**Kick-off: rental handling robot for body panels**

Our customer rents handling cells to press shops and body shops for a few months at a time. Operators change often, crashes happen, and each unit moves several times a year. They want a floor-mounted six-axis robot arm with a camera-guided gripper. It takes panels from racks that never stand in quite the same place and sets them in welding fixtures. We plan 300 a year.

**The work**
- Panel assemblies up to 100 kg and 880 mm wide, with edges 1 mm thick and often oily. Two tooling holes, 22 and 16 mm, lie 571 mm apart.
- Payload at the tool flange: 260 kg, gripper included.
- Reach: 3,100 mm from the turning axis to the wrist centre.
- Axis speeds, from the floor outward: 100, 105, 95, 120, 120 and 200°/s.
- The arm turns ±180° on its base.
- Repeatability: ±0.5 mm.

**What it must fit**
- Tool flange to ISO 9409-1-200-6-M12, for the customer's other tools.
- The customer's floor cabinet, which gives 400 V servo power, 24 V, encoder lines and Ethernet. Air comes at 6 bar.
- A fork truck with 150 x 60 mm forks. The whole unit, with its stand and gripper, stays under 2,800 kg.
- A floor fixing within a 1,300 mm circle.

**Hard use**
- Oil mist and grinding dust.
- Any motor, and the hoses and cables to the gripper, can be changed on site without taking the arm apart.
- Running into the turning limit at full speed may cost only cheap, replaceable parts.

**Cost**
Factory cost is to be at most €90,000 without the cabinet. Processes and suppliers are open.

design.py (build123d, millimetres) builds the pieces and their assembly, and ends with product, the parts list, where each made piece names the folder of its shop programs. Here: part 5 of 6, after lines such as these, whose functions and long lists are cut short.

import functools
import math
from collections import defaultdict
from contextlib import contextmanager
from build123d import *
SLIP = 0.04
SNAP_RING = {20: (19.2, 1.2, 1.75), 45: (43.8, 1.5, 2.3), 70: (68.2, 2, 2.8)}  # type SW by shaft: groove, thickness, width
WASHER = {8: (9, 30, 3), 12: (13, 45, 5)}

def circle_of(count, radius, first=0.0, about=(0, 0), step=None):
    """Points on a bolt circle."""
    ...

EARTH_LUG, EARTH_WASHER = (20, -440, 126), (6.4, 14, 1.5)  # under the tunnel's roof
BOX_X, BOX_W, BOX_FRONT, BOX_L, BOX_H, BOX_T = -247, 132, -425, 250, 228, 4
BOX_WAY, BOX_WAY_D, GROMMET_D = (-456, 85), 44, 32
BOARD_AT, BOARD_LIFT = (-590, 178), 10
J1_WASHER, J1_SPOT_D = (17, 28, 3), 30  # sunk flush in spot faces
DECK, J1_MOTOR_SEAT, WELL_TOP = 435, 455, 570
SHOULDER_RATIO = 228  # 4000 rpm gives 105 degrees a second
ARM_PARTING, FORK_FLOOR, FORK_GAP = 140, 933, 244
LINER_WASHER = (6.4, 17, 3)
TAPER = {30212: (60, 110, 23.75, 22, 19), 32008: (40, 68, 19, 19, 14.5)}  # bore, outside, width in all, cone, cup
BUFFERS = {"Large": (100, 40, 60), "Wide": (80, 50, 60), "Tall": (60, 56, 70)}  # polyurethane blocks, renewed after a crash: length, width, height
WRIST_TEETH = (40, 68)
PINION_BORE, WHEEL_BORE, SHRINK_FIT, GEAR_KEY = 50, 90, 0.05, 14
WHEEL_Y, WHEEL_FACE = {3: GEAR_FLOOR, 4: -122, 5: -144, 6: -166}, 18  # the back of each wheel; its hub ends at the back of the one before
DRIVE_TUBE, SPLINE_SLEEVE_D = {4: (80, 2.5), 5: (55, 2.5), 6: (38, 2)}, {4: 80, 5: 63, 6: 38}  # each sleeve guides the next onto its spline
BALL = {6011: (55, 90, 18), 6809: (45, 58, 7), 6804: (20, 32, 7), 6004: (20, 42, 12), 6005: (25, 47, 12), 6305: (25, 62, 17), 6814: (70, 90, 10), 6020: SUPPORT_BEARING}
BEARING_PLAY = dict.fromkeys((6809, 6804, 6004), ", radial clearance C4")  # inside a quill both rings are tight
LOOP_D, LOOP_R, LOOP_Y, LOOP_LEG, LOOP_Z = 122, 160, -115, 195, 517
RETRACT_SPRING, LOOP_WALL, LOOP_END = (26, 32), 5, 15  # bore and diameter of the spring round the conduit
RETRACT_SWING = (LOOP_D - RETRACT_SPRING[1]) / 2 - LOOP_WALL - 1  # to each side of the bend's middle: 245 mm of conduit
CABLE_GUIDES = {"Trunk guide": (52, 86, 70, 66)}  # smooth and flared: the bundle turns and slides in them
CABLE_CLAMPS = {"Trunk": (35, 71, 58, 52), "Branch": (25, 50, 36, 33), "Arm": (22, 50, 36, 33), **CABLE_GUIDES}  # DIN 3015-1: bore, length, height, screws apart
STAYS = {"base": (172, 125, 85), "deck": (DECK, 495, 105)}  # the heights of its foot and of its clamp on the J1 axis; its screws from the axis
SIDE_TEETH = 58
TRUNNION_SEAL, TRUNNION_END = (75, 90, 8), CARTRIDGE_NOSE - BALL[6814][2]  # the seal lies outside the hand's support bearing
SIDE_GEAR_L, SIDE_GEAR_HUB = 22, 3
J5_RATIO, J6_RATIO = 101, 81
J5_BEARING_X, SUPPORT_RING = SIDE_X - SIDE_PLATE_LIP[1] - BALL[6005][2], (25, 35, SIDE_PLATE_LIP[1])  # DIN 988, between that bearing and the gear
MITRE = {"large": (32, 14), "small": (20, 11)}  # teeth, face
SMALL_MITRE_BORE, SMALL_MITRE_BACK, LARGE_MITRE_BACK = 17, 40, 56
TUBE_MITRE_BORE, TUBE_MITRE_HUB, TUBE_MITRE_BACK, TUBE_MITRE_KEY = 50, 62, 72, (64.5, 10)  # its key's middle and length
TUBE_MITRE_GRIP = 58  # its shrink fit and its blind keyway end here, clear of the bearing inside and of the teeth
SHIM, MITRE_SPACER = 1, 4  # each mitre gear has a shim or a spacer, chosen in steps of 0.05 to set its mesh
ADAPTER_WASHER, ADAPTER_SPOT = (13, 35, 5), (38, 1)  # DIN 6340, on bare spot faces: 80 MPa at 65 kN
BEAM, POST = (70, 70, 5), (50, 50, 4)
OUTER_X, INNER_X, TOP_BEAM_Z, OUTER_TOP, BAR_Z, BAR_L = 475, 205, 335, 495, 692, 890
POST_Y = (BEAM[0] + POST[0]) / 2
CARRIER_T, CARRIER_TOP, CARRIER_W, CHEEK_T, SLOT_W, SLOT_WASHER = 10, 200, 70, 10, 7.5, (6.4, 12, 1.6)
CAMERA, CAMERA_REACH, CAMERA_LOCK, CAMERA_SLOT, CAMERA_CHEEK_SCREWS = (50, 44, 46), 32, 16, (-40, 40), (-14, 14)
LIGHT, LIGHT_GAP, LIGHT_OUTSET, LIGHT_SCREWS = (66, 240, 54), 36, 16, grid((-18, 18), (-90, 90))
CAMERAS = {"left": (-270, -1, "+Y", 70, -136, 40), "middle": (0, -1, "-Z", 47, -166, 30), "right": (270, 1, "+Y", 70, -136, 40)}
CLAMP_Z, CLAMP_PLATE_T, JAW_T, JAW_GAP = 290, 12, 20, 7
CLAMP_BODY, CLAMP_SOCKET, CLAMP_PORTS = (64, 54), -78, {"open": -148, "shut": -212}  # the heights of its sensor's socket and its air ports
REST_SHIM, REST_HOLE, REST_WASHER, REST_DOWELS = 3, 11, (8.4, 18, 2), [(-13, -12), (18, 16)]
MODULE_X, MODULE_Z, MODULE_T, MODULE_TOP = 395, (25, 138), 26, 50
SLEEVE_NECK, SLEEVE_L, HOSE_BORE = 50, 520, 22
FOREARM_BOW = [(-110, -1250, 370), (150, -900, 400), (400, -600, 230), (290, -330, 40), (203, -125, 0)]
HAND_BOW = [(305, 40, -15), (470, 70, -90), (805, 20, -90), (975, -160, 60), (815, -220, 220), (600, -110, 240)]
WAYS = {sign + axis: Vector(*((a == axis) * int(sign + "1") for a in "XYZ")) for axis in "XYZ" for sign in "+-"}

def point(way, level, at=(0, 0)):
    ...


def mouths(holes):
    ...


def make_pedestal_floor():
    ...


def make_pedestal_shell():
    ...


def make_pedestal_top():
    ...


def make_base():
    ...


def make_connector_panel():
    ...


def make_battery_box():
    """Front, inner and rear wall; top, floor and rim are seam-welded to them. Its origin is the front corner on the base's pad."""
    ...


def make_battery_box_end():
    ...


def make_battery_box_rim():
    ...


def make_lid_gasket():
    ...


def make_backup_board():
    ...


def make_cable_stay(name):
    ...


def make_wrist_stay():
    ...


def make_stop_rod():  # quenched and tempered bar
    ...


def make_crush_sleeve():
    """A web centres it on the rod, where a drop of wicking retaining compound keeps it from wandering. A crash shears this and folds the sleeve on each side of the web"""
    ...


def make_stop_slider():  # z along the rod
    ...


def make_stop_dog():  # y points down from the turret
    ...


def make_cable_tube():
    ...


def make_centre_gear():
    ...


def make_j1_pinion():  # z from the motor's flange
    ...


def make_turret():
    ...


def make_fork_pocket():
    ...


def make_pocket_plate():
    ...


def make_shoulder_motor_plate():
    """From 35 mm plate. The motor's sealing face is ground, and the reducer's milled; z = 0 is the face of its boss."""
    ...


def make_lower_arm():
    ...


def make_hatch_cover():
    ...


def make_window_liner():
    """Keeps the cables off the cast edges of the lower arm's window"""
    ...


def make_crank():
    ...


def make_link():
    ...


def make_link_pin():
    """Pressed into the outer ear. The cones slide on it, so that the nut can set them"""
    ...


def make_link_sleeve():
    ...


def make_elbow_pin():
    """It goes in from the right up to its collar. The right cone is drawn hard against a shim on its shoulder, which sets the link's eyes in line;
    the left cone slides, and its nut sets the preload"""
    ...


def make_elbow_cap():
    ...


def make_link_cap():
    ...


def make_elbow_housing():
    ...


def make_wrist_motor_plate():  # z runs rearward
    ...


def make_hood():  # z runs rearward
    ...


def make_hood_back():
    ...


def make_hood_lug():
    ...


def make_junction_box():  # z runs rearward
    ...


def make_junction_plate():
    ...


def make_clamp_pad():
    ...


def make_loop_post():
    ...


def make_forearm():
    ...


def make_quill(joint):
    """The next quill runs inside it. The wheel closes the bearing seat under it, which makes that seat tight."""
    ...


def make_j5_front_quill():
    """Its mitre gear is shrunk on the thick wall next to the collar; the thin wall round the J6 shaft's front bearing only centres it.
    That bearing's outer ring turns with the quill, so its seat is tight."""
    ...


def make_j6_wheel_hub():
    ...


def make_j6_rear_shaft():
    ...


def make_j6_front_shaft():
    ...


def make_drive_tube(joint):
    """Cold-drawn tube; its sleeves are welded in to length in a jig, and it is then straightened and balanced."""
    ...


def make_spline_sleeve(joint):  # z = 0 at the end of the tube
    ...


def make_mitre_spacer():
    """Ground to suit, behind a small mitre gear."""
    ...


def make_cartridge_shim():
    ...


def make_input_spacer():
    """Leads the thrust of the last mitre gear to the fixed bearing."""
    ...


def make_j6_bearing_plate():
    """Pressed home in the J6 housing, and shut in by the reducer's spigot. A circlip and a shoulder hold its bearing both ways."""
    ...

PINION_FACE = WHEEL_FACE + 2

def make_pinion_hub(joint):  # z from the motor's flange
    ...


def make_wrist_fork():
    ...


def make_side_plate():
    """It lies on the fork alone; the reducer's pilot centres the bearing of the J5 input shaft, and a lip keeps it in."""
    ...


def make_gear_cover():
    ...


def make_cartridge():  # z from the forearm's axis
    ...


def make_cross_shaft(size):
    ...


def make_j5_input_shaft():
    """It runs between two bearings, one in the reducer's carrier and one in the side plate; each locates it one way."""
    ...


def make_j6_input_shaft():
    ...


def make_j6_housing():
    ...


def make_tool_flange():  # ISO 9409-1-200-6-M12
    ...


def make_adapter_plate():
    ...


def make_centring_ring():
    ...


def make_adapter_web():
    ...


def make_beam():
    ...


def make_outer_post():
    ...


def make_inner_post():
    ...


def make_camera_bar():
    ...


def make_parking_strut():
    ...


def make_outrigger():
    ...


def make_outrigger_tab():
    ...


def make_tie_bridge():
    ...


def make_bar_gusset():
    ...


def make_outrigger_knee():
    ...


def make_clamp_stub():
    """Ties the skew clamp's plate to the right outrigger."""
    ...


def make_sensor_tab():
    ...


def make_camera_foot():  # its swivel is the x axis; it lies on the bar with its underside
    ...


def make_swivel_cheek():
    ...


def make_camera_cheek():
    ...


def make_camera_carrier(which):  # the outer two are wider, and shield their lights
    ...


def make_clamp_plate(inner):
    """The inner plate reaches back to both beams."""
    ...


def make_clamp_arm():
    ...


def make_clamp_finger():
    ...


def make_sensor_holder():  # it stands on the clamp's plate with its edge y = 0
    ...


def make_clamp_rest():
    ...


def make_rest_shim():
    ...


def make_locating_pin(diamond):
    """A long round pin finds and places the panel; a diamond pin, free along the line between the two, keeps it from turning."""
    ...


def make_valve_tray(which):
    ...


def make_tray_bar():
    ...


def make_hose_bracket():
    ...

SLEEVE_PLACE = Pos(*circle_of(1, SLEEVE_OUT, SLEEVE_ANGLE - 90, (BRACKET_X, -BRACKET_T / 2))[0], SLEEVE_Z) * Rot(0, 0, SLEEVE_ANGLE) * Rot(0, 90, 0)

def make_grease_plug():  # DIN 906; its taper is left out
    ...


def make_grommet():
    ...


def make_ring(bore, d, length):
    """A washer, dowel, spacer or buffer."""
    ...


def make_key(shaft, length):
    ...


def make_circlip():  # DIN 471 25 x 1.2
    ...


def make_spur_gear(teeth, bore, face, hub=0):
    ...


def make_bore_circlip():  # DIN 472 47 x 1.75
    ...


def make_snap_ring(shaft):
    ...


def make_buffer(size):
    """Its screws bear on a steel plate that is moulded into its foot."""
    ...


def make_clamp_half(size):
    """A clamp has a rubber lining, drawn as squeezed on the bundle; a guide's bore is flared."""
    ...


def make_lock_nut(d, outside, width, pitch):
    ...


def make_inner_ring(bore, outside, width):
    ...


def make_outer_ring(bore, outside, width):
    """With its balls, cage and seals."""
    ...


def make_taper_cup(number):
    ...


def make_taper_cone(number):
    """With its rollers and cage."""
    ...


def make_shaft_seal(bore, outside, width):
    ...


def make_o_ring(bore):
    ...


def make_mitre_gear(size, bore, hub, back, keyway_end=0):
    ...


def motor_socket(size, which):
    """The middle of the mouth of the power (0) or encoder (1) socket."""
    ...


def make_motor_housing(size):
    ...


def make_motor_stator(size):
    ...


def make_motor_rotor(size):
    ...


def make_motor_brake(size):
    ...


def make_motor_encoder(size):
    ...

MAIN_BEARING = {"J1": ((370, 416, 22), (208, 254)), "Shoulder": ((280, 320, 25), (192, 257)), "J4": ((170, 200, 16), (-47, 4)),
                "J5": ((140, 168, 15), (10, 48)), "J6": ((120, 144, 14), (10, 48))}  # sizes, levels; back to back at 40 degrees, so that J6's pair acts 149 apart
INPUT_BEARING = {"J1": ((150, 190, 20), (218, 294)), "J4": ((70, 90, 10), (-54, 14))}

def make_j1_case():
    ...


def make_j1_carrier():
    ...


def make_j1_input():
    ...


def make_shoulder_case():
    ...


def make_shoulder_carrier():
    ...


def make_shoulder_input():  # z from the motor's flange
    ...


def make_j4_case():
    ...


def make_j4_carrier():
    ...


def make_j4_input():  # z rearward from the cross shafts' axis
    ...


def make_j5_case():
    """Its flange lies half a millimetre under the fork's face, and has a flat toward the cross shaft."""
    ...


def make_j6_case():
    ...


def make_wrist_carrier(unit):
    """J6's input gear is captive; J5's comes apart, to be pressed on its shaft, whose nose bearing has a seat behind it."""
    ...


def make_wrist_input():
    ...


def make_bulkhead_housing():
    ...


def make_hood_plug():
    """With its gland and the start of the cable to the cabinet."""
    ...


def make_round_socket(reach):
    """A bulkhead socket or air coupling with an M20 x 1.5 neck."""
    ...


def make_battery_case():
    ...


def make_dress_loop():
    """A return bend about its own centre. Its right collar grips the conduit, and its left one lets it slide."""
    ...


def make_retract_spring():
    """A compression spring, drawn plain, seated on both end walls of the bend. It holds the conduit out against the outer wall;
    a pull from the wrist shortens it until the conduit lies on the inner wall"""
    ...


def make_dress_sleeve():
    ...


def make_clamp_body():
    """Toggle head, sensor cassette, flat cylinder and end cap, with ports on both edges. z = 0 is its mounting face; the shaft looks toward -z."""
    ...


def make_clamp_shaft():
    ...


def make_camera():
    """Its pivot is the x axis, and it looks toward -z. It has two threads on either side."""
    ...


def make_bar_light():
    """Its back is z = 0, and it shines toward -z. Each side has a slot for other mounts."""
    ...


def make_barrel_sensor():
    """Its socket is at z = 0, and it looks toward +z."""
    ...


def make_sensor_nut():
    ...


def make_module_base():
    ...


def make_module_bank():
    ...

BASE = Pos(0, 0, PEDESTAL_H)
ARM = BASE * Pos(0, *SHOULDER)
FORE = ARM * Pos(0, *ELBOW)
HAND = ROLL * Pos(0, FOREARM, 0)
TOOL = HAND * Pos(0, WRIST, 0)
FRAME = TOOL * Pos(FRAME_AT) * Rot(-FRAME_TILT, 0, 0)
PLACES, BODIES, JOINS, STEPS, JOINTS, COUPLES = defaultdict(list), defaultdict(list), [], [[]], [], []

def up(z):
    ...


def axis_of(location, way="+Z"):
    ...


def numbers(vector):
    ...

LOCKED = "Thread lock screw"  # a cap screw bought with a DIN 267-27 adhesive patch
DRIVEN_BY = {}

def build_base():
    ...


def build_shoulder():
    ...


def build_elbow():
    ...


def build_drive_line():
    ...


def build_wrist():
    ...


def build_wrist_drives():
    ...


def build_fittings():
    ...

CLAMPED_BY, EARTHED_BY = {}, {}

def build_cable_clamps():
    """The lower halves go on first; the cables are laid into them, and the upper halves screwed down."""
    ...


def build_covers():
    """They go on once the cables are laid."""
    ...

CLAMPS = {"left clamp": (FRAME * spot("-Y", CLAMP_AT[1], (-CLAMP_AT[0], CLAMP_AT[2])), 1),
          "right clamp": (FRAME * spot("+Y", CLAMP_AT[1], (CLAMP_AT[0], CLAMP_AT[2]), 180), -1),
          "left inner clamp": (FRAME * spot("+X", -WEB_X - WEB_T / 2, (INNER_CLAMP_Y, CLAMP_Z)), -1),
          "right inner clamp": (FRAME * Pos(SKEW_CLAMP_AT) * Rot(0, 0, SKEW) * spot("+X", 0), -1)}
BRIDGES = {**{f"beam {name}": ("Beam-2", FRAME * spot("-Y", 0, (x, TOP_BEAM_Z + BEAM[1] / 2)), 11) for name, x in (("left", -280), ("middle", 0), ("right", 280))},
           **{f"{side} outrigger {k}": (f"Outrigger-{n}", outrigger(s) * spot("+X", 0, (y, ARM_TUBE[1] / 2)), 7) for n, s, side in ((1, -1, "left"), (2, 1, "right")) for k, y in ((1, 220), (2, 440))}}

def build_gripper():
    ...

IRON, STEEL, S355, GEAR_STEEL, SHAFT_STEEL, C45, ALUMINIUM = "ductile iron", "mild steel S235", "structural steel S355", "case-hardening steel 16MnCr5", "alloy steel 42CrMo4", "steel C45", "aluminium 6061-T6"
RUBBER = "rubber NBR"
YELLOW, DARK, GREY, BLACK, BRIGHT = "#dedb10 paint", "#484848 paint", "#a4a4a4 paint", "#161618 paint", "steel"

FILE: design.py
MADE = [
    (STEEL, "#dadae0 paint", "Pedestal floor", "Pedestal shell", "Pedestal top"),
    (IRON, DARK, "Base"),
    (STEEL, DARK, "Connector panel", "Guard", "Base cable stay"),
    (S355, DARK, "Fork pocket", "Pocket plate", "Stop dog"),
    (STEEL, "#606060 paint", "Battery box", "Battery box end", "Battery box rim", "Battery lid"),
    (RUBBER, "black rubber", "Lid gasket"),
    ("PA12", "black plastic", "Window liner"),
    ("FR4", "green", "Backup board"),
    (IRON, YELLOW, "Turret", "Lower arm", "Crank", "Link", "Elbow housing", "Forearm", "Wrist fork", "J6 housing"),
    (STEEL, "#b0cc10 paint", "Shoulder motor plate"),
    (STEEL, YELLOW, "Hood", "Hood back", "Hood lug", "Junction box", "Junction plate", "Clamp pad", "Deck cable stay", "Wrist cable stay", "Hatch cover", "Yellow link cap", "Wrist side plate"),
    (ALUMINIUM, YELLOW, "Wrist motor plate", "Gear cover"),
    (STEEL, BLACK, "Elbow cap", "Black link cap", "Left valve tray", "Right valve tray", "Tray bar"),
    (GEAR_STEEL, BRIGHT, "Centre gear", "J1 pinion", "J4 quill", "J5 quill", "J5 front quill"),
    (SHAFT_STEEL, BRIGHT, "J4 pinion hub", "J5 pinion hub", "J6 pinion hub", "J6 wheel hub"),
    (SHAFT_STEEL, BRIGHT, "Elbow pin", "Link pin", "J6 rear shaft", "J6 front shaft", "Large cross shaft", "Small cross shaft", "J5 input shaft", "J6 input shaft"),
    (S355, BRIGHT, *[f"J{j} {part}" for j in DRIVE_TUBE for part in ("drive tube", "spline sleeve")]),
    (C45, BRIGHT, "Cable tube", "Link sleeve", "Mitre spacer", "Input spacer", "J6 bearing plate", "Bearing cartridge", "Centring ring"),
    (STEEL, BRIGHT, "Cartridge shim", "Rest shim"),
    (C45, "blackened steel", "Tool flange", "Stop slider"),
    (STEEL, "blackened steel", "Crush sleeve"),
    (GEAR_STEEL, "blackened steel", "Diamond pin"),
    (GEAR_STEEL, "#b4a020 zinc", "Locating pin"),
    (SHAFT_STEEL, "blackened steel", "Stop rod"),
    (C45, "zinc steel", "Loop post"),
    (ALUMINIUM, GREY, "Adapter plate", "Adapter web", "Beam", "Outer post", "Inner post", "Camera bar", "Parking strut", "Outrigger", "Outrigger tab", "Outrigger knee", "Bar gusset", "Clamp stub", "Sensor tab", "Clamp plate", "Inner clamp plate", "Tie bridge"),
    (ALUMINIUM, GREY, "Camera foot", "Camera cheek", "Sensor holder"),
    (ALUMINIUM, "#888888 paint", "Swivel cheek", "Left camera carrier", "Middle camera carrier", "Right camera carrier"),
    (STEEL, "#08a808 paint", "Clamp arm"),
    (STEEL, "#c8b800 paint", "Clamp finger", "Clamp rest"),
    (STEEL, "#c4dce0 paint", "Hose bracket"),
]
BEARING_STEEL = "bearing steel 100Cr6"
# What it is sold as, then each of its parts: name, material, finish, grams (None: by its volume).
UNITS = {
    "AC servo motor 7 kW, 45 N m at 28 A, 4000 rpm, 400 V, with 24 V brake 70 N m and absolute encoder": [
        ("Main motor housing", STEEL, "#343434 paint", 9000), ("Main motor stator", "copper", "copper", 14000), ("Main motor rotor", C45, BRIGHT, 9500), ("Main motor brake", STEEL, "zinc steel", 5500), ("Main motor encoder", "PBT-GF30", "#e00c0c plastic", 600)],
    "AC servo motor 2.7 kW, 12 N m at 10 A, 5000 rpm, 400 V, with 24 V brake 16 N m and absolute encoder": [
        ("Wrist motor housing", STEEL, "#343434 paint", 4000), ("Wrist motor stator", "copper", "copper", 5000), ("Wrist motor rotor", C45, BRIGHT, 3600), ("Wrist motor brake", STEEL, "zinc steel", 2200), ("Wrist motor encoder", "PBT-GF30", "#e00c0c plastic", 400)],
    "hollow cycloidal reducer size 500, 37.34:1, 4900 N m, with its main and input bearings and seal": [
        ("J1 reducer case", SHAFT_STEEL, DARK, None), ("J1 reducer carrier", SHAFT_STEEL, BRIGHT, None), ("J1 reducer input", GEAR_STEEL, BRIGHT, None)],
    f"cycloidal reducer size 700, {SHOULDER_RATIO}:1, 8800 N m at 7 rpm, with its input gear, main bearings and seal": [
        ("Shoulder reducer case", SHAFT_STEEL, YELLOW, None), ("Shoulder reducer carrier", SHAFT_STEEL, BRIGHT, None), ("Shoulder reducer input", GEAR_STEEL, BRIGHT, None)],
    "hollow cycloidal reducer size 170, 119:1, 1700 N m, with its splined input, main and input bearings and seal": [
        ("J4 reducer case", SHAFT_STEEL, YELLOW, None), ("J4 reducer carrier", SHAFT_STEEL, BRIGHT, None), ("J4 reducer input", GEAR_STEEL, BRIGHT, None)],
    **{f"cycloidal reducer size {size}, {ratio}:1, {torque} N m, with its main bearings and seal": [
        (f"{j} reducer case", SHAFT_STEEL, DARK, None), (f"{j} reducer carrier", SHAFT_STEEL, BRIGHT, None), (f"{j} reducer input", GEAR_STEEL, BRIGHT, None)]
       for j, size, ratio, torque in (("J5", 170, J5_RATIO, 1670), ("J6", 125, J6_RATIO, 1225))},

    **{f"{kind.format(number)} {sizes[0]} x {sizes[1]} x {sizes[2]}" + BEARING_PLAY.get(number, ""): [(f"Bearing {number} {ring} ring", BEARING_STEEL, "ground steel", None) for ring in ("inner", "outer")]
       for kind, table in (("sealed ball bearing {},", BALL), ("tapered roller bearing, cup and cone,", TAPER)) for number, sizes in table.items()},
    **{f"rotary shaft seal {size.replace('x', ' x ')}, type A, nbr": [(f"Seal {size}", "rubber NBR", "black rubber", None)] for size in ("100x120x12", "75x90x8", "70x90x10", "62x90x10", "50x68x7", "45x58x7", "20x32x7")},
    **{f"parallel key DIN 6885 {size}": [(f"Key {size}", C45, BRIGHT, None)] for size in ("5x5x16", "6x6x10", "6x6x14", "6x6x16", "8x7x18")},
    **{f"ground spur gear, module 2.5, {teeth} teeth, ISO 1328 grade 5, bore {bore} with keyway, case hardened 60 HRC": [(name, GEAR_STEEL, "ground steel", None)]
       for name, teeth, bore in (("Wrist pinion", WRIST_TEETH[0], PINION_BORE), ("Wrist wheel", WRIST_TEETH[1], WHEEL_BORE), ("Side gear", SIDE_TEETH, 25))},
    **{f"ground mitre gear, module 2.5, {MITRE[size][0]} teeth, {hub}, case hardened 60 HRC": [(name, GEAR_STEEL, BRIGHT, None)]
       for name, size, hub in (("Tube mitre gear", "large", "bore 50 with a blind keyway"), ("Large mitre gear", "large", "bore 25"), ("Small mitre gear", "small", "bore 17"))},
    **{f"hardened end washer {bore} x {d} x {t}": [(f"Washer M{size}", C45, "blackened steel", None)] for size, (bore, d, t) in WASHER.items()},
    "slotted lock nut KM12, M60 x 2, self-locking": [("Lock nut KM12", C45, BRIGHT, None)],
    "slotted lock nut KM8, M40 x 1.5, self-locking": [("Lock nut KM8", C45, BRIGHT, None)],
    "slotted lock nut KM10, M50 x 1.5, self-locking": [("Sleeve nut", C45, "#8ca4a8 paint", None)],
    "shaft circlip DIN 471 25 x 1.2": [("Circlip 25", "spring steel", "blackened steel", None)],
    "bore circlip DIN 472 47 x 1.75": [("Bore circlip 47", "spring steel", "blackened steel", None)],
    "pipe plug DIN 906 M10 x 1": [("Grease plug", STEEL, "zinc steel", None)],
    "rubber grommet for a 32 mm hole": [("Grommet", "rubber NBR", "black rubber", None)],
    "toothed earthing washer 6.4 x 14": [("Earth washer", "spring steel", "zinc steel", None)],
    **{"polyurethane buffer {} x {} x {} on a steel foot".format(*sizes): [(f"{size} buffer", "TPU", "black plastic", None)] for size, sizes in BUFFERS.items()},
    **{f"half of a lined pipe clamp DIN 3015-1, bore {sizes[0]}": [(f"{size} clamp half", "PA6", "black plastic", None)] for size, sizes in CABLE_CLAMPS.items() if size not in CABLE_GUIDES},
    **{f"half of a flared sliding guide for a robot hose, bore {sizes[0]}": [(f"{size} half", "PA6", "black plastic", None)] for size, sizes in CABLE_GUIDES.items()},
    **{f"shaft snap ring SW {shaft}": [(f"Snap ring {shaft}", "spring steel", "blackened steel", None)] for shaft in SNAP_RING},
    **{f"shim ring DIN 988 for a {shaft} mm shaft, about {SHIM} thick": [(f"Shim ring {shaft}", "spring steel", BRIGHT, None)] for shaft in (20, 55, 60)},
    **{"hardened washer {} x {} x {}".format(*sizes): [(f"{name} washer", C45, "blackened steel", None)] for name, sizes in (("Rest", REST_WASHER), ("Turret", J1_WASHER), ("Adapter", ADAPTER_WASHER), ("Liner", LINER_WASHER), ("Slot", SLOT_WASHER))},
    "support ring DIN 988 S {} x {} x {}".format(*SUPPORT_RING): [("Support ring 25", "spring steel", BRIGHT, None)],
    "spacer sleeve 3.2 x 6 x 10": [("Board spacer", "PA6", "white plastic", None)],
    "battery case with four C cells, 6 V, with leads": [("Battery case", "ABS", "black plastic", 700)],
    "heavy-duty connector size 24B: bulkhead housing with modular inserts to 40 A, and hood plug": [("Bulkhead housing", "aluminium A380", "#585858 paint", 350), ("Hood plug", "aluminium A380", "#585858 paint", 600)],
    "M12 bulkhead connector in an M20 housing, with its plug": [("Tool connector", "zinc", DARK, 160)],
    "bulkhead air coupling with its hose tail": [("Air inlet", "brass C360", DARK, 220)],
    "capped M12 bulkhead socket in an M20 housing": [("Service socket", "zinc", "#8c8a10 paint", 45)],  # one is left for the user
    "bulkhead push-in air coupling, M20": [("Air coupling", "brass C360", "#8c8a10 paint", 45)],
    "dress pack retractor: 122 mm return bend with its compression spring, free length 1400, 245 mm of pull at 60 to 100 N": [
        ("Dress pack loop", "PA12", "#e4e4e4 plastic", 2300), ("Retract spring", "spring steel", "zinc steel", 650)],
    "dress pack end sleeve with ball cuff and M50 neck": [("Dress pack sleeve", "PA12", "#141414 plastic", 1500)],
    "pneumatic toggle power clamp, cylinder bore 50, 6 bar, 160 N m, with position sensor": [("Clamp body", ALUMINIUM, "#9c9c9c paint", 2400), ("Clamp shaft", SHAFT_STEEL, BRIGHT, 400)],
    "GigE camera with lens, PoE 3 W, IP67": [("Camera", ALUMINIUM, "#8c8c8c paint", 260)],
    "LED bar light 24 V 8 W, IP67": [("Bar light", ALUMINIUM, "#f4f2e8 paint", 850)],
    "laser distance sensor M18 x 1, 24 V, IO-Link": [("Range sensor", "stainless steel 304", BRIGHT, 70)],
    "photoelectric proximity sensor M18 x 1, 24 V, range 100 mm": [("Part sensor", "PBT-GF30", "black plastic", 30)],
    "thin hexagon nut M18 x 1": [("Sensor nut", STEEL, "zinc steel", None)],
    "valve terminal with 5/2 solenoid valves, 24 V 4 W, fieldbus": [("Valve terminal base", ALUMINIUM, "#c8c4b4 paint", 700), ("Valve terminal bank", "PA6-GF30", "#0c0cf0 plastic", 400)],
    "fieldbus I/O module with PoE switch, 24 V 12 W, IP67": [("Network block base", ALUMINIUM, "#c8c4b4 paint", 600), ("Network block bank", "PA6-GF30", "#0c0cf0 plastic", 300)],
}
SHAPES = {}


def copies(name, shape):
    SHAPES[name] = shape
    return [location * shape.solid() for location in PLACES[name]]


def threads(shape):
    listed = []
    for f in shape.features:
        if f["kind"] == "tap":
            listed += [{"male": False, "d": f["d"], "pitch": f["pitch"], "from": numbers(m.position), "to": numbers((m * up(-f["depth"])).position)} for m in mouths(f)]
        elif f["kind"] == "thread":
            listed.append({"male": True, "d": f["d"], "pitch": f["pitch"], "from": [0, 0, f["start"]], "to": [0, 0, f["end"]]})
    return {"threads": listed} if listed else {}


def tolerances():
    """Milled bores that take a bearing, a seal or a pilot are held to H7."""
    listed = {}
    for name in (name for _, _, *names in MADE for name in names):
        bores = [{"at": numbers(point(f["way"], f["level"], p) - WAYS[f["way"]] * f["depth"] / 2), "d": round(f["d"], 2), "size": "H7"}
                 for f in SHAPES[name].features if f["kind"] == "bore" and f["fit"] for p in f["points"]]
        if bores:
            listed[name] = {"general": "ISO 2768-mK", "features": bores}
    return listed | {"together": [["Elbow housing", "Wrist motor plate"]]}


def piece_list():
    pieces = {}
    for material, finish, *names in MADE:
        for name in names:
            folder = "link_cap" if name.endswith("link cap") else name.lower().replace(" ", "_")
            pieces[name] = {"folder": folder, "material": material, "finish": finish, **threads(SHAPES[name])}
    for sold_as, parts in UNITS.items():
        if "reducer" in sold_as:
            rings = [parts[0][0].replace("reducer case", f"{kind} bearing {ring} ring") for kind in ("main", "input") for ring in ("inner", "outer")]
            parts = parts + [(ring, BEARING_STEEL, "ground steel", None) for ring in rings if ring in PLACES]
        for name, material, finish, grams in parts:
            density = 1.2e-3 if material in ("rubber NBR", "TPU", "PA6") else 7.85e-3
            pieces[name] = {"bought": sold_as, "material": material, "finish": finish, "grams": grams or round(SHAPES[name].volume * density, 1), **threads(SHAPES[name])}
    for name in PLACES:
        kind, _, size = name.rpartition(" ")
        if standard := {"Cap screw": "ISO4762", LOCKED: "ISO4762", "Sunk screw": "ISO10642", "Dowel": "ISO2338"}.get(kind):
            pieces[name] = {"bought": f"{standard} {size}", "finish": "blackened steel"}
    for name in ("Circlip 25", "Bore circlip 47", *[f"Snap ring {shaft}" for shaft in SNAP_RING]):
        pieces[name]["flexible"] = True
    return pieces | {name: {"bought": f"ORING {name.split()[-1]}"} for name in PLACES if name.startswith("O ring")}


# ======== Wiring ========
# Supply, all from the cabinet, whose two-channel stop circuit cuts the drives and drops the brakes:
#   400 V three-phase from six servo amplifiers: 28 A each for J1 to J3 (1.6 N m an amp, 56 A at the peak; 10 mm2), 10 A each for J4 to J6 (2.5 mm2), by the power plug;
#   24 V for the brakes, 1.2 A and 0.8 A each, each by a screened pair in a 600 V jacket;
#   protective earth to each motor, and by 10 mm2 cores of their own to the connector panel, the base and the lower arm; the motors earth the turret and the elbow housing;
#   5 V, 0.2 A and a serial pair for each encoder, by the signal plug; 6 V from the back-up board keeps their counts;
#   24 V, 2.1 A and Ethernet for the gripper's I/O, valves, cameras and lights, and air at 6 bar, by the dress pack, which unplugs at the junction box.
# The power runs as single fine-stranded cores: in a sleeve inside the castings, in conduit across the turret, and in spiral wrap where J2 flexes it.
# They lie loose from the base's clamp through the guide over J1 to the turret's clamp, so that J1 twists them by 140 degrees a metre.
# The free length of each run, by the end or hold that it leads to.
FREE = {
    "base": 910, "backup": 110, "power": 575, "tool in": 540, "data in": 540, "air in": 565, "turret": 1300, "arm": 675, "mid arm": 525, "elbow": 760, "panel earth": 125,
    "base earth": 145, "arm earth": 90, "J3 power": 435, "J3 encoder": 500, "J4 power": 310, "J4 encoder": 355, "J5 power": 390, "J5 encoder": 435, "J6 power": 375,
    "J6 encoder": 385, "tool out": 365, "data out": 385, "air out": 415, "tool plug": 215, "data plug": 230, "air plug": 170, "nose": 520, "loop in": 470, "wrist": 3000,
    "cuff": 1610, "neck": 531, "tool end": 935, "data end": 935, "air end": 465, "board": 80, "block fan": 175, "beam right": 235, "beam middle": 283, "right outrigger 1": 390,
    "right outrigger 2": 224, "right clamp": 230, "beam left": 283, "valve fan": 180, "left outrigger 1": 390, "left outrigger 2": 224, "left clamp": 225, "bus in": 115,
    "left clamp open valve": 140, "left clamp shut valve": 135, "right clamp open valve": 130, "right clamp shut valve": 135, "left inner clamp open valve": 135,
    "left inner clamp shut valve": 140, "right inner clamp open valve": 145, "right inner clamp shut valve": 155, "left cheek": 750, "right cheek": 650, "J1 power": 745,
    "J1 encoder": 815, "J2 power": 445, "J2 encoder": 410, "left clamp sensor port": 235, "right clamp sensor port": 225, "left inner clamp sensor port": 215,
    "right inner clamp sensor port": 215, "left camera port": 155, "left light port": 210, "middle camera port": 145, "middle light port": 215, "right camera port": 150,
    "right light port": 215, "part sensor port": 225, "range sensor port": 235, "right post": 145, "right clamp sensor": 135, "right clamp open": 220, "right clamp shut": 285,
    "middle camera": 215, "middle light": 180, "right camera": 240, "right light": 225, "range sensor": 175, "left inner clamp": 520, "left inner clamp sensor": 135,
    "left inner clamp open": 220, "left inner clamp shut": 285, "part sensor": 260, "left clamp sensor": 135, "left clamp open": 220, "left clamp shut": 285, "left camera": 240,
    "left light": 225, "right inner clamp": 135, "right inner clamp sensor": 90, "right inner clamp open": 175, "right inner clamp shut": 245, "left post": 290}


def location_of(copy):
    name, _, number = copy.rpartition("-")
    return PLACES[name][int(number) - 1]


def via(frame, *at):
    return numbers((frame * Pos(at)).position)


def end(copy, by, at, out, row=None, frame=None, **more):
    """A socket on a copy, given in that piece's own coordinates unless a frame is named."""
    frame = frame or location_of(copy)
    return {"on": copy, "by": by, "at": via(frame, *at), "out": numbers(axis_of(frame, out)), **({"row": numbers(axis_of(frame, row))} if row else {}), **more}


def hold(frame, at, along, **by):
    return {**by, "at": via(frame, *at), "along": numbers(axis_of(frame, along))}


def run(start, *points, cover=None):
    *points, finish = points
    way = [start, FREE.get(finish, 0), *points, finish]
    return {"via": way, "cover": cover} if cover else way


def motor_cores(number, joint, main):
    size, amps = (10, 28) if main else (2.5, 10)
    leads = [(f"{joint} U", "black", amps), (f"{joint} V", "brown", amps), (f"{joint} W", "grey", amps), ("PE", "green-yellow", 0)]
    return [[net, f"power.{6 * number + k}", f"{joint} power.{k}", f"{size} mm2 PTFE flex 600 V {colour}", a] for k, (net, colour, a) in enumerate(leads, 1)]


def brake_cable(number, joint, main):
    cores = [[f"{joint} brake{pole}", str(6 * number + k), str(k), colour, 1.2 if main else 0.8] for k, pole, colour in ((5, "+", "red"), (6, "-", "blue"))]
    return {"kind": "2x0.5 screened robot cable 600 V", "d": 5.4, "from": "power", "to": f"{joint} power", "cores": cores}


def encoder_cable(number, joint):
    lines = [(f"{joint} 5V", "red", 0.2), ("GND", "black", 0.2), (f"{joint} data+", "green", 0.02), (f"{joint} data-", "yellow", 0.02), (f"BACKUP{number + 1}", "pink", 0.01)]
    return {"kind": "5x0.25 screened robot cable, twisted pairs", "d": 5.6, "from": "signal", "to": f"{joint} encoder", "cores": [[net, str(5 * number + k), str(k), colour, a] for k, (net, colour, a) in enumerate(lines, 1)]}


# What the gripper needs: the line, its diameter, amps and plug, and its sockets on the base and on the junction box.
TOOL_LINES = {"tool": ("24 V robot cable", 5.6, 2.1, "M12 power", "Tool connector-1", "Service socket-1"),
              "data": ("screened bus robot cable", 5.6, 0.05, "M12 4", "Tool connector-2", "Service socket-2"),
              "air": ("PU hose 8x6", 8, 0, "fitting", "Air inlet-1", "Air coupling-1")}


def tool_cables(start, finish):
    return [{"kind": kind, "d": d, "from": f"{line} {start}", "to": f"{line} {finish}", **({"amps": amps} if amps else {})} for line, (kind, d, amps, *_) in TOOL_LINES.items()]


def clamped(*names):
    return {name: hold(location_of(CLAMPED_BY[name, True]), (0, 0, 0), "+Y", by=CLAMPED_BY[name, True]) for name in names}


MODULE_EDGE = MODULE_Z[1] + MODULE_TOP


def arm_harness():
    ends = {"signal": end("Bulkhead housing-1", "heavy-duty", (0, 0, -16), "-Z", "+Y", drawn="Bulkhead housing-1", amps=10) | {"on": "Battery box-1"},
            "power": end("Bulkhead housing-2", "heavy-duty", (0, 0, -16), "-Z", "+Y", drawn="Bulkhead housing-2", amps=40, mm2=10) | {"on": "Connector panel-1"},
            "backup": {"board": "Backup board-1", "ref": "J2"}}
    cables, wires = tool_cables("in", "out"), []
    runs = [run("signal", via(BASE, BOX_X + 10, *BOX_WAY), via(BASE, -120, -440, 70), via(BASE, -30, -110, 25), "base", cover="ties"), run("signal", "backup"),
            run("base", via(BASE, 25, -110, 25), "power", cover="ties"),
            run("base", via(BASE, 0, 0, DECK), via(BASE, 0, 0, STAYS["deck"][1]), via(BASE, 10, 90, 830), via(BASE, 20, 185, 620), "turret", cover="sleeve"),
            run("turret", via(BASE, 0, 500, 475), via(BASE, -90, 570, 480), via(BASE, -250, 545, 500), via(BASE, -300, 440, 545), "left cheek", cover="conduit 18"),
            run("turret", via(BASE, 60, 500, 475), via(BASE, 150, 560, 485), via(BASE, 265, 510, 510), via(BASE, 305, 445, 560), "right cheek", cover="conduit 18"),
            run("turret", via(ARM, 45, 100, -380), via(ARM, 75, 10, -170), "arm", cover="spiral"),
            run("arm", "mid arm", cover="sleeve"),
            run("mid arm", via(ARM, 40, 30, 740), via(ARM, 50, 0, FORK_FLOOR), "elbow", cover="sleeve"),
            run("power", "panel earth"), run("power", "base earth"), run("mid arm", "arm earth")]
    for pin, (name, out) in enumerate((("panel", "+Z"), ("base", "-Z"), ("arm", "+Z")), 37):
        seat = location_of(EARTHED_BY[name])
        ends[f"{name} earth"] = {"on": EARTHED_BY[name], "by": "ring M6", "at": numbers(seat.position), "out": numbers(WAYS[out]), "row": numbers(axis_of(seat))}
        wires.append(["PE", f"power.{pin}", f"{name} earth.1", "10 mm2 PTFE flex 600 V green-yellow"])
    for line, (*_, plug, inlet, outlet) in TOOL_LINES.items():
        ends |= {f"{line} in": end(inlet, plug, (0, 0, -14), "-Z"), f"{line} out": end(outlet, plug, (0, 0, -14), "-Z")}
        runs += [run("base", via(BASE, -15, -110, 25), f"{line} in"), run("elbow", f"{line} out")]
    for number, (joint, start) in enumerate((("J1", "turret"), ("J2", "right cheek"), ("J3", "left cheek"), ("J4", "elbow"), ("J5", "elbow"), ("J6", "elbow"))):
        housing, size = DRIVEN_BY[joint][0].replace("stator", "housing"), "main" if number < 3 else "wrist"
        ends[f"{joint} power"] = end(housing, "M40 6" if number < 3 else "M23 6", motor_socket(size, 0), "+Z", keyed=f"label {joint}")
        ends[f"{joint} encoder"] = end(housing, "M12 5", motor_socket(size, 1), "+Z", keyed=f"label {joint}")
        cables += [brake_cable(number, joint, number < 3), encoder_cable(number, joint)]
        wires += [*motor_cores(number, joint, number < 3),
                  [f"BACKUP{number + 1}", f"backup.{2 * number + 1}", f"signal.{5 * number + 5}", "AWG24 pink", 0.01],
                  ["GND", f"backup.{2 * number + 2}", f"signal.{5 * number + 2}", "AWG24 black", 0.01]]
        over = [via(BASE, 90, 400, 480), via(BASE, 165, 300, 480), via(BASE, 190, 0, 480)] * (joint == "J1")
        runs += [run(start, *over, f"{joint} power", cover="sleeve"), run(start, *over, f"{joint} encoder")]
    holds = clamped("base", "turret", "left cheek", "right cheek", "arm", "mid arm", "elbow")
    return {"name": "Arm", "after": CLAMPED_BY["wrist", False], "ends": ends, "holds": holds, "runs": runs, "wires": wires, "cables": cables}


def dress_pack():
    """A spare part of its own: it unplugs at both ends."""
    sleeve, loop, conduit = TOOL * SLEEVE_PLACE, FORE * Pos(0, LOOP_Y, LOOP_Z), "conduit 16"
    holds = clamped("box", "nose", "wrist") | {
        "loop in": hold(loop, (LOOP_R, LOOP_LEG - 8, 0), "-Y", by="Dress pack loop-1"),
        "cuff": hold(sleeve, (0, 0, SLEEVE_L - 12), "-Z", by="Dress pack sleeve-1"), "neck": hold(sleeve, (0, 0, -22), "-Z", by="Dress pack sleeve-1")}
    ease = [(LOOP_R + RETRACT_SWING * out, (LOOP_LEG - LOOP_END) * along) for out, along in ((0.12, 0.75), (0.5, 0.5), (0.88, 0.25))]
    bend = ease + circle_of(13, LOOP_R + RETRACT_SWING, step=-15) + [(-x, y) for x, y in ease[::-1]]
    runs = [run("box", via(FORE, 130, -130, 88), "nose", cover=conduit),
            run("nose", via(FORE, 150, 170, 400), "loop in", cover=conduit),
            run("loop in", *[via(loop, *at, 0) for at in bend], via(loop, -LOOP_R, LOOP_LEG, 0),
                *[via(HAND, *at) for at in FOREARM_BOW], "wrist", cover=conduit),
            run("wrist", *[via(HAND, *at) for at in HAND_BOW], "cuff", cover=conduit),
            run("cuff", "neck", cover=conduit)]
    ends, across = {}, [via(TOOL, -85, 30, 230), via(TOOL, 60, 60, 200), via(TOOL, 220, 50, 180)]
    for (line, (*_, plug, _, outlet)), (module, x, way) in zip(TOOL_LINES.items(), (("Network block", 84, across), ("Network block", 60, across), ("Valve terminal", 82, []))):
        ends |= {f"{line} plug": end(outlet, plug, (0, 0, 8), "+Z"), f"{line} end": end(f"{module} base-1", plug, (x, MODULE_EDGE, 14), "+Y")}
        runs += [run("box", f"{line} plug"), run("neck", *way, f"{line} end")]
    return {"name": "Dress pack", "after": CLAMPED_BY["wrist", False], "ends": ends, "holds": holds, "runs": runs, "cables": tool_cables("plug", "end")}


def battery_harness():
    return {"name": "Battery", "after": "Battery case-1",
            "ends": {"cells": end("Battery case-1", "lead", (30, -60, 25), "-Y", "+X"), "board": {"board": "Backup board-1", "ref": "J1"}},
            "runs": [run("cells", "board")],
            "wires": [["VBAT", "cells.1", "board.1", "AWG24 red", 0.05], ["GND", "cells.2", "board.2", "AWG24 black", 0.05]]}


def gripper_harness():
    block, valves = "Network block base-1", "Valve terminal base-1"
    holds = {name: hold(location, (0, 13, 0), "+X", tie=f"Tie bridge-{n}") for n, (name, (_, location, _)) in enumerate(BRIDGES.items(), 1)}
    holds |= {"block fan": hold(location_of(block), (0, MODULE_EDGE + 170, 60), "+Y"), "valve fan": hold(location_of(valves), (-15, MODULE_EDGE + 125, 14), "-Y"),
              **{f"{side} post": hold(FRAME, (s * INNER_X, POST_Y - POST[0] / 2 - 8, z), "+Z", tie=f"Inner post-{n}") for n, s, side, z in ((1, -1, "left", 470), (2, 1, "right", 480))}}
    ends = {"bus out": end(block, "M12 5", (-80, MODULE_EDGE, 14), "+Y"), "bus in": end(valves, "M12 5", (-80, MODULE_EDGE, 14), "+Y")}
    cables = [{"kind": "bus cable", "d": 6, "from": "bus out", "to": "bus in", "amps": 0.2}]
    runs = [run("bus out", "block fan"), run("block fan", via(FRAME, 385, -45, 430), "beam right", cover="ties"), run("beam right", "beam middle", cover="ties"), run("beam middle", "beam left", cover="ties"),
            run("beam left", "valve fan", cover="ties"), run("valve fan", "bus in"), run("beam middle", via(FRAME, -150, 18, 381), via(FRAME, -198, 26, 400), "left post", cover="ties"), run("beam right", "right post", cover="ties")]
    inputs = [(x, MODULE_EDGE - 12, MODULE_T) for x in range(80, -81, -20)]

    def sensor_cable(name, socket, branch, *way, amps=0.03):
        ends.update({name: socket, f"{name} port": end(block, "M8 4", inputs.pop(), "+Z", keyed=f"label X{len(inputs) + 1}")})
        cables.append({"kind": "sensor cable", "d": 4.5, "from": f"{name} port", "to": name, "amps": amps})
        runs.extend([run(branch, *way, name), run("block fan", f"{name} port")])

    for n, (name, (location, s)) in enumerate(CLAMPS.items()):
        body, side, middle = DRIVEN_BY[name][0], name.split()[0], -s * (CLAMP_PLATE_T + CLAMP_BODY[1] / 2)
        out, fan = ("-X", (-105, -10)) if name == "right inner clamp" else ("+X", (130, 20))
        edge = math.copysign(CLAMP_BODY[0] / 2 + 6, fan[0])
        holds[name] = hold(location, (*fan, middle), "-Y")
        if name == "left inner clamp":
            runs.append(run("beam left", via(FRAME, -290, 110, 390), via(location, 60, 100, middle), name))
        elif name == "right inner clamp":
            runs.append(run("right outrigger 1", name))
        else:
            runs += [run(f"beam {side}", via(FRAME, -s * 410, 80, 390), f"{side} outrigger 1", cover="ties"), run(f"{side} outrigger 1", f"{side} outrigger 2", cover="ties"),
                     run(f"{side} outrigger 2", via(location, 120, 65, 0), name)]
        sensor_cable(f"{name} sensor", end(body, "M8 4", (edge, CLAMP_SOCKET, middle), out, frame=location), name)
        for k, (stroke, port) in enumerate(CLAMP_PORTS.items()):
            ends |= {f"{name} {stroke}": end(body, "fitting", (edge, port, middle), out, frame=location), f"{name} {stroke} valve": end(valves, "fitting", (30 * n + 15 * k - 52, MODULE_EDGE, 14), "+Y")}
            cables.append({"kind": "PU hose 6x4", "d": 6, "from": f"{name} {stroke} valve", "to": f"{name} {stroke}"})
            runs += [run(name, f"{name} {stroke}"), run("valve fan", f"{name} {stroke} valve")]
    for n, (which, (x, s, *_)) in enumerate(CAMERAS.items(), 1):
        post, inward = "left post" if x < 0 else "right post", "-X" if s > 0 else "+X"
        round_post = [via(FRAME, s * (INNER_X - 55), POST_Y, 560)] * bool(x)
        ends |= {f"{which} camera": end(f"Camera-{n}", "M12 8", (-s * CAMERA[0] / 2, -10, -12), inward), f"{which} camera port": end(block, "M12 8", (38 * n - 80, MODULE_EDGE, 14), "+Y", keyed=f"label V{n}")}
        cables.append({"kind": "Cat6 cable", "d": 5.8, "from": f"{which} camera port", "to": f"{which} camera", "amps": 0.1})
        runs += [run("block fan", f"{which} camera port"), run(post, *round_post, f"{which} camera")]
        sensor_cable(f"{which} light", end(f"Bar light-{n}", "M8 4", (-s * LIGHT[0] / 2, 30 - LIGHT[1] / 2, 10 - LIGHT[2]), inward), post, *round_post, amps=0.35)
    sensor_cable("part sensor", end("Part sensor-1", "M8 4", (0, 0, 0), "-Z"), "left outrigger 2")
    sensor_cable("range sensor", end("Range sensor-1", "M8 4", (0, 0, 0), "-Z"), "right post")
    return {"name": "Gripper", "after": "Sleeve nut-1", "ends": ends, "holds": holds, "runs": runs, "cables": cables}


def harnesses():
    return [arm_harness(), dress_pack(), battery_harness(), gripper_harness()]


if __name__ == "__main__":
    build_base()
    build_shoulder()
    build_elbow()
    build_drive_line()
    build_wrist()
    build_wrist_drives()
    build_fittings()
    build_gripper()
    build_cable_clamps()
    build_covers()
    assembly = Compound(children=[
        *copies("Pedestal floor", make_pedestal_floor()),  # Pedestal floor
        *copies("Pedestal shell", make_pedestal_shell()),  # Pedestal shell
        *copies("Pedestal top", make_pedestal_top()),  # Pedestal top
        *copies("Base", make_base()),  # Base
        *copies("Dowel 16x60", make_ring(0, 16, 60)),  # Dowel 16x60
        *copies("Base cable stay", make_cable_stay("base")),  # Base cable stay
        *copies("Crush sleeve", make_crush_sleeve()),  # Crush sleeve
        *copies("Stop slider", make_stop_slider()),  # Stop slider
        *copies("Stop rod", make_stop_rod()),  # Stop rod
        *copies("Snap ring 45", make_snap_ring(45)),  # Snap ring 45
        *copies("Cable tube", make_cable_tube()),  # Cable tube
        *copies("J1 reducer carrier", make_j1_carrier()),  # J1 reducer carrier
        *copies("J1 reducer input", make_j1_input()),  # J1 reducer input
        *copies("J1 reducer case", make_j1_case()),  # J1 reducer case
        *copies("J1 main bearing inner ring", make_inner_ring(*MAIN_BEARING["J1"][0])),  # J1 main bearing inner ring
        *copies("J1 main bearing outer ring", make_outer_ring(*MAIN_BEARING["J1"][0])),  # J1 main bearing outer ring
        *copies("J1 input bearing inner ring", make_inner_ring(*INPUT_BEARING["J1"][0])),  # J1 input bearing inner ring
        *copies("J1 input bearing outer ring", make_outer_ring(*INPUT_BEARING["J1"][0])),  # J1 input bearing outer ring
        *copies("O ring 427x3", make_o_ring(427)),  # O ring 427x3
        *copies("O ring 313x3", make_o_ring(313)),  # O ring 313x3
        *copies("Centre gear", make_centre_gear()),  # Centre gear
        *copies("Turret", make_turret()),  # Turret
        *copies("Stop dog", make_stop_dog()),  # Stop dog
        *copies("Turret washer", make_ring(*J1_WASHER)),  # Turret washer
        *copies("Deck cable stay", make_cable_stay("deck")),  # Deck cable stay
        *copies("Seal 100x120x12", make_shaft_seal(100, 120, 12)),  # Seal 100x120x12
        *copies("Grease plug", make_grease_plug()),  # Grease plug
        *copies("Main motor housing", make_motor_housing("main")),  # Main motor housing
        *copies("Main motor brake", make_motor_brake("main")),  # Main motor brake
        *copies("Main motor encoder", make_motor_encoder("main")),  # Main motor encoder
        *copies("Main motor stator", make_motor_stator("main")),  # Main motor stator
        *copies("Main motor rotor", make_motor_rotor("main")),  # Main motor rotor
        *copies("O ring 117x3", make_o_ring(117)),  # O ring 117x3
        *copies("J1 pinion", make_j1_pinion()),  # J1 pinion
        *copies("Washer M12", make_ring(*WASHER[12])),  # Washer M12
        *copies("Pocket plate", make_pocket_plate()),  # Pocket plate
        *copies("Fork pocket", make_fork_pocket()),  # Fork pocket
        *copies("Lower arm", make_lower_arm()),  # Lower arm
        *copies("Window liner", make_window_liner()),  # Window liner
        *copies("Liner washer", make_ring(*LINER_WASHER)),  # Liner washer
        *copies("Bearing 6020 inner ring", make_inner_ring(*BALL[6020])),  # Bearing 6020 inner ring
        *copies("Bearing 6020 outer ring", make_outer_ring(*BALL[6020])),  # Bearing 6020 outer ring
        *copies("Crank", make_crank()),  # Crank
        *copies("Large buffer", make_buffer("Large")),  # Large buffer
        *copies("Tall buffer", make_buffer("Tall")),  # Tall buffer
        *copies("Wide buffer", make_buffer("Wide")),  # Wide buffer
        *copies("Shoulder reducer carrier", make_shoulder_carrier()),  # Shoulder reducer carrier
        *copies("Shoulder reducer case", make_shoulder_case()),  # Shoulder reducer case
        *copies("Shoulder main bearing inner ring", make_inner_ring(*MAIN_BEARING["Shoulder"][0])),  # Shoulder main bearing inner ring
        *copies("Shoulder main bearing outer ring", make_outer_ring(*MAIN_BEARING["Shoulder"][0])),  # Shoulder main bearing outer ring
        *copies("O ring 267x3", make_o_ring(267)),  # O ring 267x3
        *copies("O ring 195x3", make_o_ring(195)),  # O ring 195x3
        *copies("Shoulder motor plate", make_shoulder_motor_plate()),  # Shoulder motor plate
        *copies("Shoulder reducer input", make_shoulder_input()),  # Shoulder reducer input
        *copies("Elbow housing", make_elbow_housing()),  # Elbow housing
        *copies("Elbow pin", make_elbow_pin()),  # Elbow pin
        *copies("Shim ring 60", make_ring(60, 75, SHIM)),  # Shim ring 60
        *copies("Seal 62x90x10", make_shaft_seal(62, 90, 10)),  # Seal 62x90x10
        *copies("Seal 70x90x10", make_shaft_seal(70, 90, 10)),  # Seal 70x90x10
        *copies("Bearing 30212 inner ring", make_taper_cone(30212)),  # Bearing 30212 inner ring
        *copies("Bearing 30212 outer ring", make_taper_cup(30212)),  # Bearing 30212 outer ring
        *copies("Lock nut KM12", make_lock_nut(60, 80, 11, 2)),  # Lock nut KM12
        *copies("Elbow cap", make_elbow_cap()),  # Elbow cap
        *copies("Link", make_link()),  # Link
        *copies("Bearing 32008 inner ring", make_taper_cone(32008)),  # Bearing 32008 inner ring
        *copies("Bearing 32008 outer ring", make_taper_cup(32008)),  # Bearing 32008 outer ring
        *copies("Seal 50x68x7", make_shaft_seal(50, 68, 7)),  # Seal 50x68x7
        *copies("Link pin", make_link_pin()),  # Link pin
        *copies("Link sleeve", make_link_sleeve()),  # Link sleeve
        *copies("Lock nut KM8", make_lock_nut(40, 58, 9, 1.5)),  # Lock nut KM8
        *copies("Black link cap", make_link_cap()),  # Black link cap
        *copies("Yellow link cap", make_link_cap()),  # Yellow link cap
        *copies("J4 quill", make_quill(4)),  # J4 quill
        *copies("J5 quill", make_quill(5)),  # J5 quill
        *copies("J6 wheel hub", make_j6_wheel_hub()),  # J6 wheel hub
        *copies("Wrist wheel", make_spur_gear(WRIST_TEETH[1], WHEEL_BORE, WHEEL_FACE)),  # Wrist wheel
        *copies("J6 rear shaft", make_j6_rear_shaft()),  # J6 rear shaft
        *copies("Key 6x6x16", make_key(20, 16)),  # Key 6x6x16
        *copies("Key 6x6x14", make_key(WHEEL_BORE, GEAR_KEY)),  # Key 6x6x14
        *copies("Bearing 6809 inner ring", make_inner_ring(*BALL[6809])),  # Bearing 6809 inner ring
        *copies("Bearing 6809 outer ring", make_outer_ring(*BALL[6809])),  # Bearing 6809 outer ring
        *copies("Bearing 6804 inner ring", make_inner_ring(*BALL[6804])),  # Bearing 6804 inner ring
        *copies("Bearing 6804 outer ring", make_outer_ring(*BALL[6804])),  # Bearing 6804 outer ring
        *copies("Shim ring 20", make_ring(20, 26, SHIM)),  # Shim ring 20
        *copies("Snap ring 20", make_snap_ring(20)),  # Snap ring 20
        *copies("Snap ring 70", make_snap_ring(70)),  # Snap ring 70
        *copies("Seal 45x58x7", make_shaft_seal(*BALL[6809])),  # Seal 45x58x7
        *copies("Seal 20x32x7", make_shaft_seal(*BALL[6804])),  # Seal 20x32x7
        *copies("Forearm", make_forearm()),  # Forearm
        *copies("J4 drive tube", make_drive_tube(4)),  # J4 drive tube
        *copies("J4 spline sleeve", make_spline_sleeve(4)),  # J4 spline sleeve
        *copies("J5 drive tube", make_drive_tube(5)),  # J5 drive tube
        *copies("J5 spline sleeve", make_spline_sleeve(5)),  # J5 spline sleeve
        *copies("J6 drive tube", make_drive_tube(6)),  # J6 drive tube
        *copies("J6 spline sleeve", make_spline_sleeve(6)),  # J6 spline sleeve
        *copies("Wrist fork", make_wrist_fork()),  # Wrist fork
        *copies("J5 front quill", make_j5_front_quill()),  # J5 front quill
        *copies("Key 6x6x10", make_key(TUBE_MITRE_BORE, TUBE_MITRE_KEY[1])),  # Key 6x6x10
        *copies("Tube mitre gear", make_mitre_gear("large", TUBE_MITRE_BORE, TUBE_MITRE_HUB, TUBE_MITRE_BACK, TUBE_MITRE_GRIP)),  # Tube mitre gear
        *copies("Shim ring 55", make_ring(55, 68, SHIM)),  # Shim ring 55
        *copies("J6 front shaft", make_j6_front_shaft()),  # J6 front shaft
        *copies("Bearing 6004 inner ring", make_inner_ring(*BALL[6004])),  # Bearing 6004 inner ring
        *copies("Bearing 6004 outer ring", make_outer_ring(*BALL[6004])),  # Bearing 6004 outer ring
        *copies("Bearing 6011 inner ring", make_inner_ring(*BALL[6011])),  # Bearing 6011 inner ring
        *copies("Bearing 6011 outer ring", make_outer_ring(*BALL[6011])),  # Bearing 6011 outer ring
        *copies("Mitre spacer", make_mitre_spacer()),  # Mitre spacer
        *copies("Key 5x5x16", make_key(SMALL_MITRE_BORE, 16)),  # Key 5x5x16
        *copies("Small mitre gear", make_mitre_gear("small", SMALL_MITRE_BORE, 32, SMALL_MITRE_BACK)),  # Small mitre gear
        *copies("J4 reducer carrier", make_j4_carrier()),  # J4 reducer carrier
        *copies("J4 reducer input", make_j4_input()),  # J4 reducer input
        *copies("J4 reducer case", make_j4_case()),  # J4 reducer case
        *copies("J4 main bearing inner ring", make_inner_ring(*MAIN_BEARING["J4"][0])),  # J4 main bearing inner ring
        *copies("J4 main bearing outer ring", make_outer_ring(*MAIN_BEARING["J4"][0])),  # J4 main bearing outer ring
        *copies("J4 input bearing inner ring", make_inner_ring(*INPUT_BEARING["J4"][0])),  # J4 input bearing inner ring
        *copies("J4 input bearing outer ring", make_outer_ring(*INPUT_BEARING["J4"][0])),  # J4 input bearing outer ring
        *copies("O ring 224x3", make_o_ring(224)),  # O ring 224x3
        *copies("O ring 165x3", make_o_ring(165)),  # O ring 165x3
        *copies("O ring 103x3", make_o_ring(103)),  # O ring 103x3
        *copies("J6 housing", make_j6_housing()),  # J6 housing
        *copies("Bearing 6814 inner ring", make_inner_ring(*BALL[6814])),  # Bearing 6814 inner ring
        *copies("Bearing 6814 outer ring", make_outer_ring(*BALL[6814])),  # Bearing 6814 outer ring
        *copies("Seal 75x90x8", make_shaft_seal(*TRUNNION_SEAL)),  # Seal 75x90x8

        *copies("J6 input shaft", make_j6_input_shaft()),  # J6 input shaft
        *copies("Bearing 6305 inner ring", make_inner_ring(*BALL[6305])),  # Bearing 6305 inner ring
        *copies("Bearing 6305 outer ring", make_outer_ring(*BALL[6305])),  # Bearing 6305 outer ring
        *copies("Input spacer", make_input_spacer()),  # Input spacer
        *copies("J6 bearing plate", make_j6_bearing_plate()),  # J6 bearing plate
        *copies("Bore circlip 47", make_bore_circlip()),  # Bore circlip 47
        *copies("Key 8x7x18", make_key(25, 18)),  # Key 8x7x18
        *copies("J6 reducer carrier", make_wrist_carrier("J6")),  # J6 reducer carrier
        *copies("J6 reducer input", make_wrist_input()),  # J6 reducer input
        *copies("J6 reducer case", make_j6_case()),  # J6 reducer case
        *copies("J6 main bearing inner ring", make_inner_ring(*MAIN_BEARING["J6"][0])),  # J6 main bearing inner ring
        *copies("J6 main bearing outer ring", make_outer_ring(*MAIN_BEARING["J6"][0])),  # J6 main bearing outer ring
        *copies("O ring 112x3", make_o_ring(112)),  # O ring 112x3
        *copies("O ring 63x3", make_o_ring(63)),  # O ring 63x3
        *copies("O ring 155x3", make_o_ring(155)),  # O ring 155x3
        *copies("Tool flange", make_tool_flange()),  # Tool flange
        *copies("J5 reducer carrier", make_wrist_carrier("J5")),  # J5 reducer carrier
        *copies("J5 reducer input", make_wrist_input()),  # J5 reducer input
        *copies("J5 reducer case", make_j5_case()),  # J5 reducer case
        *copies("J5 main bearing inner ring", make_inner_ring(*MAIN_BEARING["J5"][0])),  # J5 main bearing inner ring
        *copies("J5 main bearing outer ring", make_outer_ring(*MAIN_BEARING["J5"][0])),  # J5 main bearing outer ring
        *copies("J5 input shaft", make_j5_input_shaft()),  # J5 input shaft
        *copies("Wrist side plate", make_side_plate()),  # Wrist side plate
        *copies("Support ring 25", make_ring(*SUPPORT_RING)),  # Support ring 25
        *copies("Bearing cartridge", make_cartridge()),  # Bearing cartridge
        *copies("Cartridge shim", make_cartridge_shim()),  # Cartridge shim
        *copies("Bearing 6005 inner ring", make_inner_ring(*BALL[6005])),  # Bearing 6005 inner ring
        *copies("Bearing 6005 outer ring", make_outer_ring(*BALL[6005])),  # Bearing 6005 outer ring
        *copies("Large cross shaft", make_cross_shaft("large")),  # Large cross shaft
        *copies("Large mitre gear", make_mitre_gear("large", 25, 50, LARGE_MITRE_BACK)),  # Large mitre gear
        *copies("Small cross shaft", make_cross_shaft("small")),  # Small cross shaft
        *copies("Side gear", make_spur_gear(SIDE_TEETH, 25 + SLIP, SIDE_GEAR_L - SIDE_GEAR_HUB, SIDE_GEAR_HUB)),  # Side gear
        *copies("Circlip 25", make_circlip()),  # Circlip 25
        *copies("Gear cover", make_gear_cover()),  # Gear cover
        *copies("Dowel 8x28", make_ring(0, 8, 28)),  # Dowel 8x28
        *copies("Wrist motor plate", make_wrist_motor_plate()),  # Wrist motor plate
        *copies("Wrist motor housing", make_motor_housing("wrist")),  # Wrist motor housing
        *copies("Wrist motor brake", make_motor_brake("wrist")),  # Wrist motor brake
        *copies("Wrist motor encoder", make_motor_encoder("wrist")),  # Wrist motor encoder
        *copies("Wrist motor stator", make_motor_stator("wrist")),  # Wrist motor stator
        *copies("Wrist motor rotor", make_motor_rotor("wrist")),  # Wrist motor rotor
        *copies("J4 pinion hub", make_pinion_hub(4)),  # J4 pinion hub
        *copies("Washer M8", make_ring(*WASHER[8])),  # Washer M8
        *copies("J5 pinion hub", make_pinion_hub(5)),  # J5 pinion hub
        *copies("J6 pinion hub", make_pinion_hub(6)),  # J6 pinion hub
        *copies("Wrist pinion", make_spur_gear(WRIST_TEETH[0], PINION_BORE, PINION_FACE)),  # Wrist pinion
        *copies("Junction box", make_junction_box()),  # Junction box
        *copies("Junction plate", make_junction_plate()),  # Junction plate
        *copies("Clamp pad", make_clamp_pad()),  # Clamp pad
        *copies("Air coupling", make_round_socket(8)),  # Air coupling
        *copies("Service socket", make_round_socket(8)),  # Service socket
        *copies("Loop post", make_loop_post()),  # Loop post
        *copies("Dress pack loop", make_dress_loop()),  # Dress pack loop
        *copies("Retract spring", make_retract_spring()),  # Retract spring
        *copies("Battery box", make_battery_box()),  # Battery box
        *copies("Battery box end", make_battery_box_end()),  # Battery box end
        *copies("Battery box rim", make_battery_box_rim()),  # Battery box rim
        *copies("Grommet", make_grommet()),  # Grommet
        *copies("Board spacer", make_ring(3.2, 6, BOARD_LIFT)),  # Board spacer
        *copies("Backup board", make_backup_board()),  # Backup board
        *copies("Battery case", make_battery_case()),  # Battery case
        *copies("Bulkhead housing", make_bulkhead_housing()),  # Bulkhead housing
        *copies("Hood plug", make_hood_plug()),  # Hood plug
        *copies("Dowel 12x28", make_ring(0, 12, 28)),  # Dowel 12x28
        *copies("Adapter plate", make_adapter_plate()),  # Adapter plate
        *copies("Adapter web", make_adapter_web()),  # Adapter web
        *copies("Beam", make_beam()),  # Beam
        *copies("Outer post", make_outer_post()),  # Outer post
        *copies("Outrigger", make_outrigger()),  # Outrigger
        *copies("Outrigger tab", make_outrigger_tab()),  # Outrigger tab
        *copies("Clamp plate", make_clamp_plate(False)),  # Clamp plate
        *copies("Inner post", make_inner_post()),  # Inner post
        *copies("Inner clamp plate", make_clamp_plate(True)),  # Inner clamp plate
        *copies("Parking strut", make_parking_strut()),  # Parking strut
        *copies("Camera bar", make_camera_bar()),  # Camera bar
        *copies("Bar gusset", make_bar_gusset()),  # Bar gusset
        *copies("Outrigger knee", make_outrigger_knee()),  # Outrigger knee
        *copies("Clamp stub", make_clamp_stub()),  # Clamp stub
        *copies("Sensor tab", make_sensor_tab()),  # Sensor tab
        *copies("Camera foot", make_camera_foot()),  # Camera foot
        *copies("Swivel cheek", make_swivel_cheek()),  # Swivel cheek
        *copies("Camera cheek", make_camera_cheek()),  # Camera cheek
        *copies("Sensor holder", make_sensor_holder()),  # Sensor holder
        *copies("Sensor nut", make_sensor_nut()),  # Sensor nut
        *copies("Left camera carrier", make_camera_carrier("left")),  # Left camera carrier
        *copies("Middle camera carrier", make_camera_carrier("middle")),  # Middle camera carrier
        *copies("Right camera carrier", make_camera_carrier("right")),  # Right camera carrier
        *copies("Slot washer", make_ring(*SLOT_WASHER)),  # Slot washer
        *copies("Part sensor", make_barrel_sensor()),  # Part sensor
        *copies("Range sensor", make_barrel_sensor()),  # Range sensor
        *copies("Tie bridge", make_tie_bridge()),  # Tie bridge
        *copies("Centring ring", make_centring_ring()),  # Centring ring
        *copies("Adapter washer", make_ring(*ADAPTER_WASHER)),  # Adapter washer
        *copies("Clamp body", make_clamp_body()),  # Clamp body
        *copies("Clamp shaft", make_clamp_shaft()),  # Clamp shaft
        *copies("Clamp rest", make_clamp_rest()),  # Clamp rest
        *copies("Locating pin", make_locating_pin(False)),  # Locating pin
        *copies("Diamond pin", make_locating_pin(True)),  # Diamond pin
        *copies("Rest shim", make_rest_shim()),  # Rest shim
        *copies("Rest washer", make_ring(*REST_WASHER)),  # Rest washer
        *copies("Clamp arm", make_clamp_arm()),  # Clamp arm
        *copies("Clamp finger", make_clamp_finger()),  # Clamp finger
        *copies("Bar light", make_bar_light()),  # Bar light
        *copies("Camera", make_camera()),  # Camera
        *copies("Left valve tray", make_valve_tray("left")),  # Left valve tray
        *copies("Tray bar", make_tray_bar()),  # Tray bar
        *copies("Valve terminal base", make_module_base()),  # Valve terminal base
        *copies("Valve terminal bank", make_module_bank()),  # Valve terminal bank
        *copies("Right valve tray", make_valve_tray("right")),  # Right valve tray
        *copies("Network block base", make_module_base()),  # Network block base
        *copies("Network block bank", make_module_bank()),  # Network block bank
        *copies("Hose bracket", make_hose_bracket()),  # Hose bracket
        *copies("Dress pack sleeve", make_dress_sleeve()),  # Dress pack sleeve
        *copies("Sleeve nut", make_lock_nut(SLEEVE_NECK, 70, 11, 1.5)),  # Sleeve nut
        *copies("Trunk clamp half", make_clamp_half("Trunk")),  # Trunk clamp half
        *copies("Wrist cable stay", make_wrist_stay()),  # Wrist cable stay
        *copies("Arm clamp half", make_clamp_half("Arm")),  # Arm clamp half
        *copies("Branch clamp half", make_clamp_half("Branch")),  # Branch clamp half
        *copies("Trunk guide half", make_clamp_half("Trunk guide")),  # Trunk guide half
        *copies("Hood", make_hood()),  # Hood
        *copies("Hood lug", make_hood_lug()),  # Hood lug
        *copies("Hood back", make_hood_back()),  # Hood back
        *copies("Hatch cover", make_hatch_cover()),  # Hatch cover
        *copies("Connector panel", make_connector_panel()),  # Connector panel
        *copies("Tool connector", make_round_socket(90)),  # Tool connector
        *copies("Air inlet", make_round_socket(260)),  # Air inlet
        *copies("Earth washer", make_ring(*EARTH_WASHER)),  # Earth washer
        *copies("Lid gasket", make_lid_gasket()),  # Lid gasket
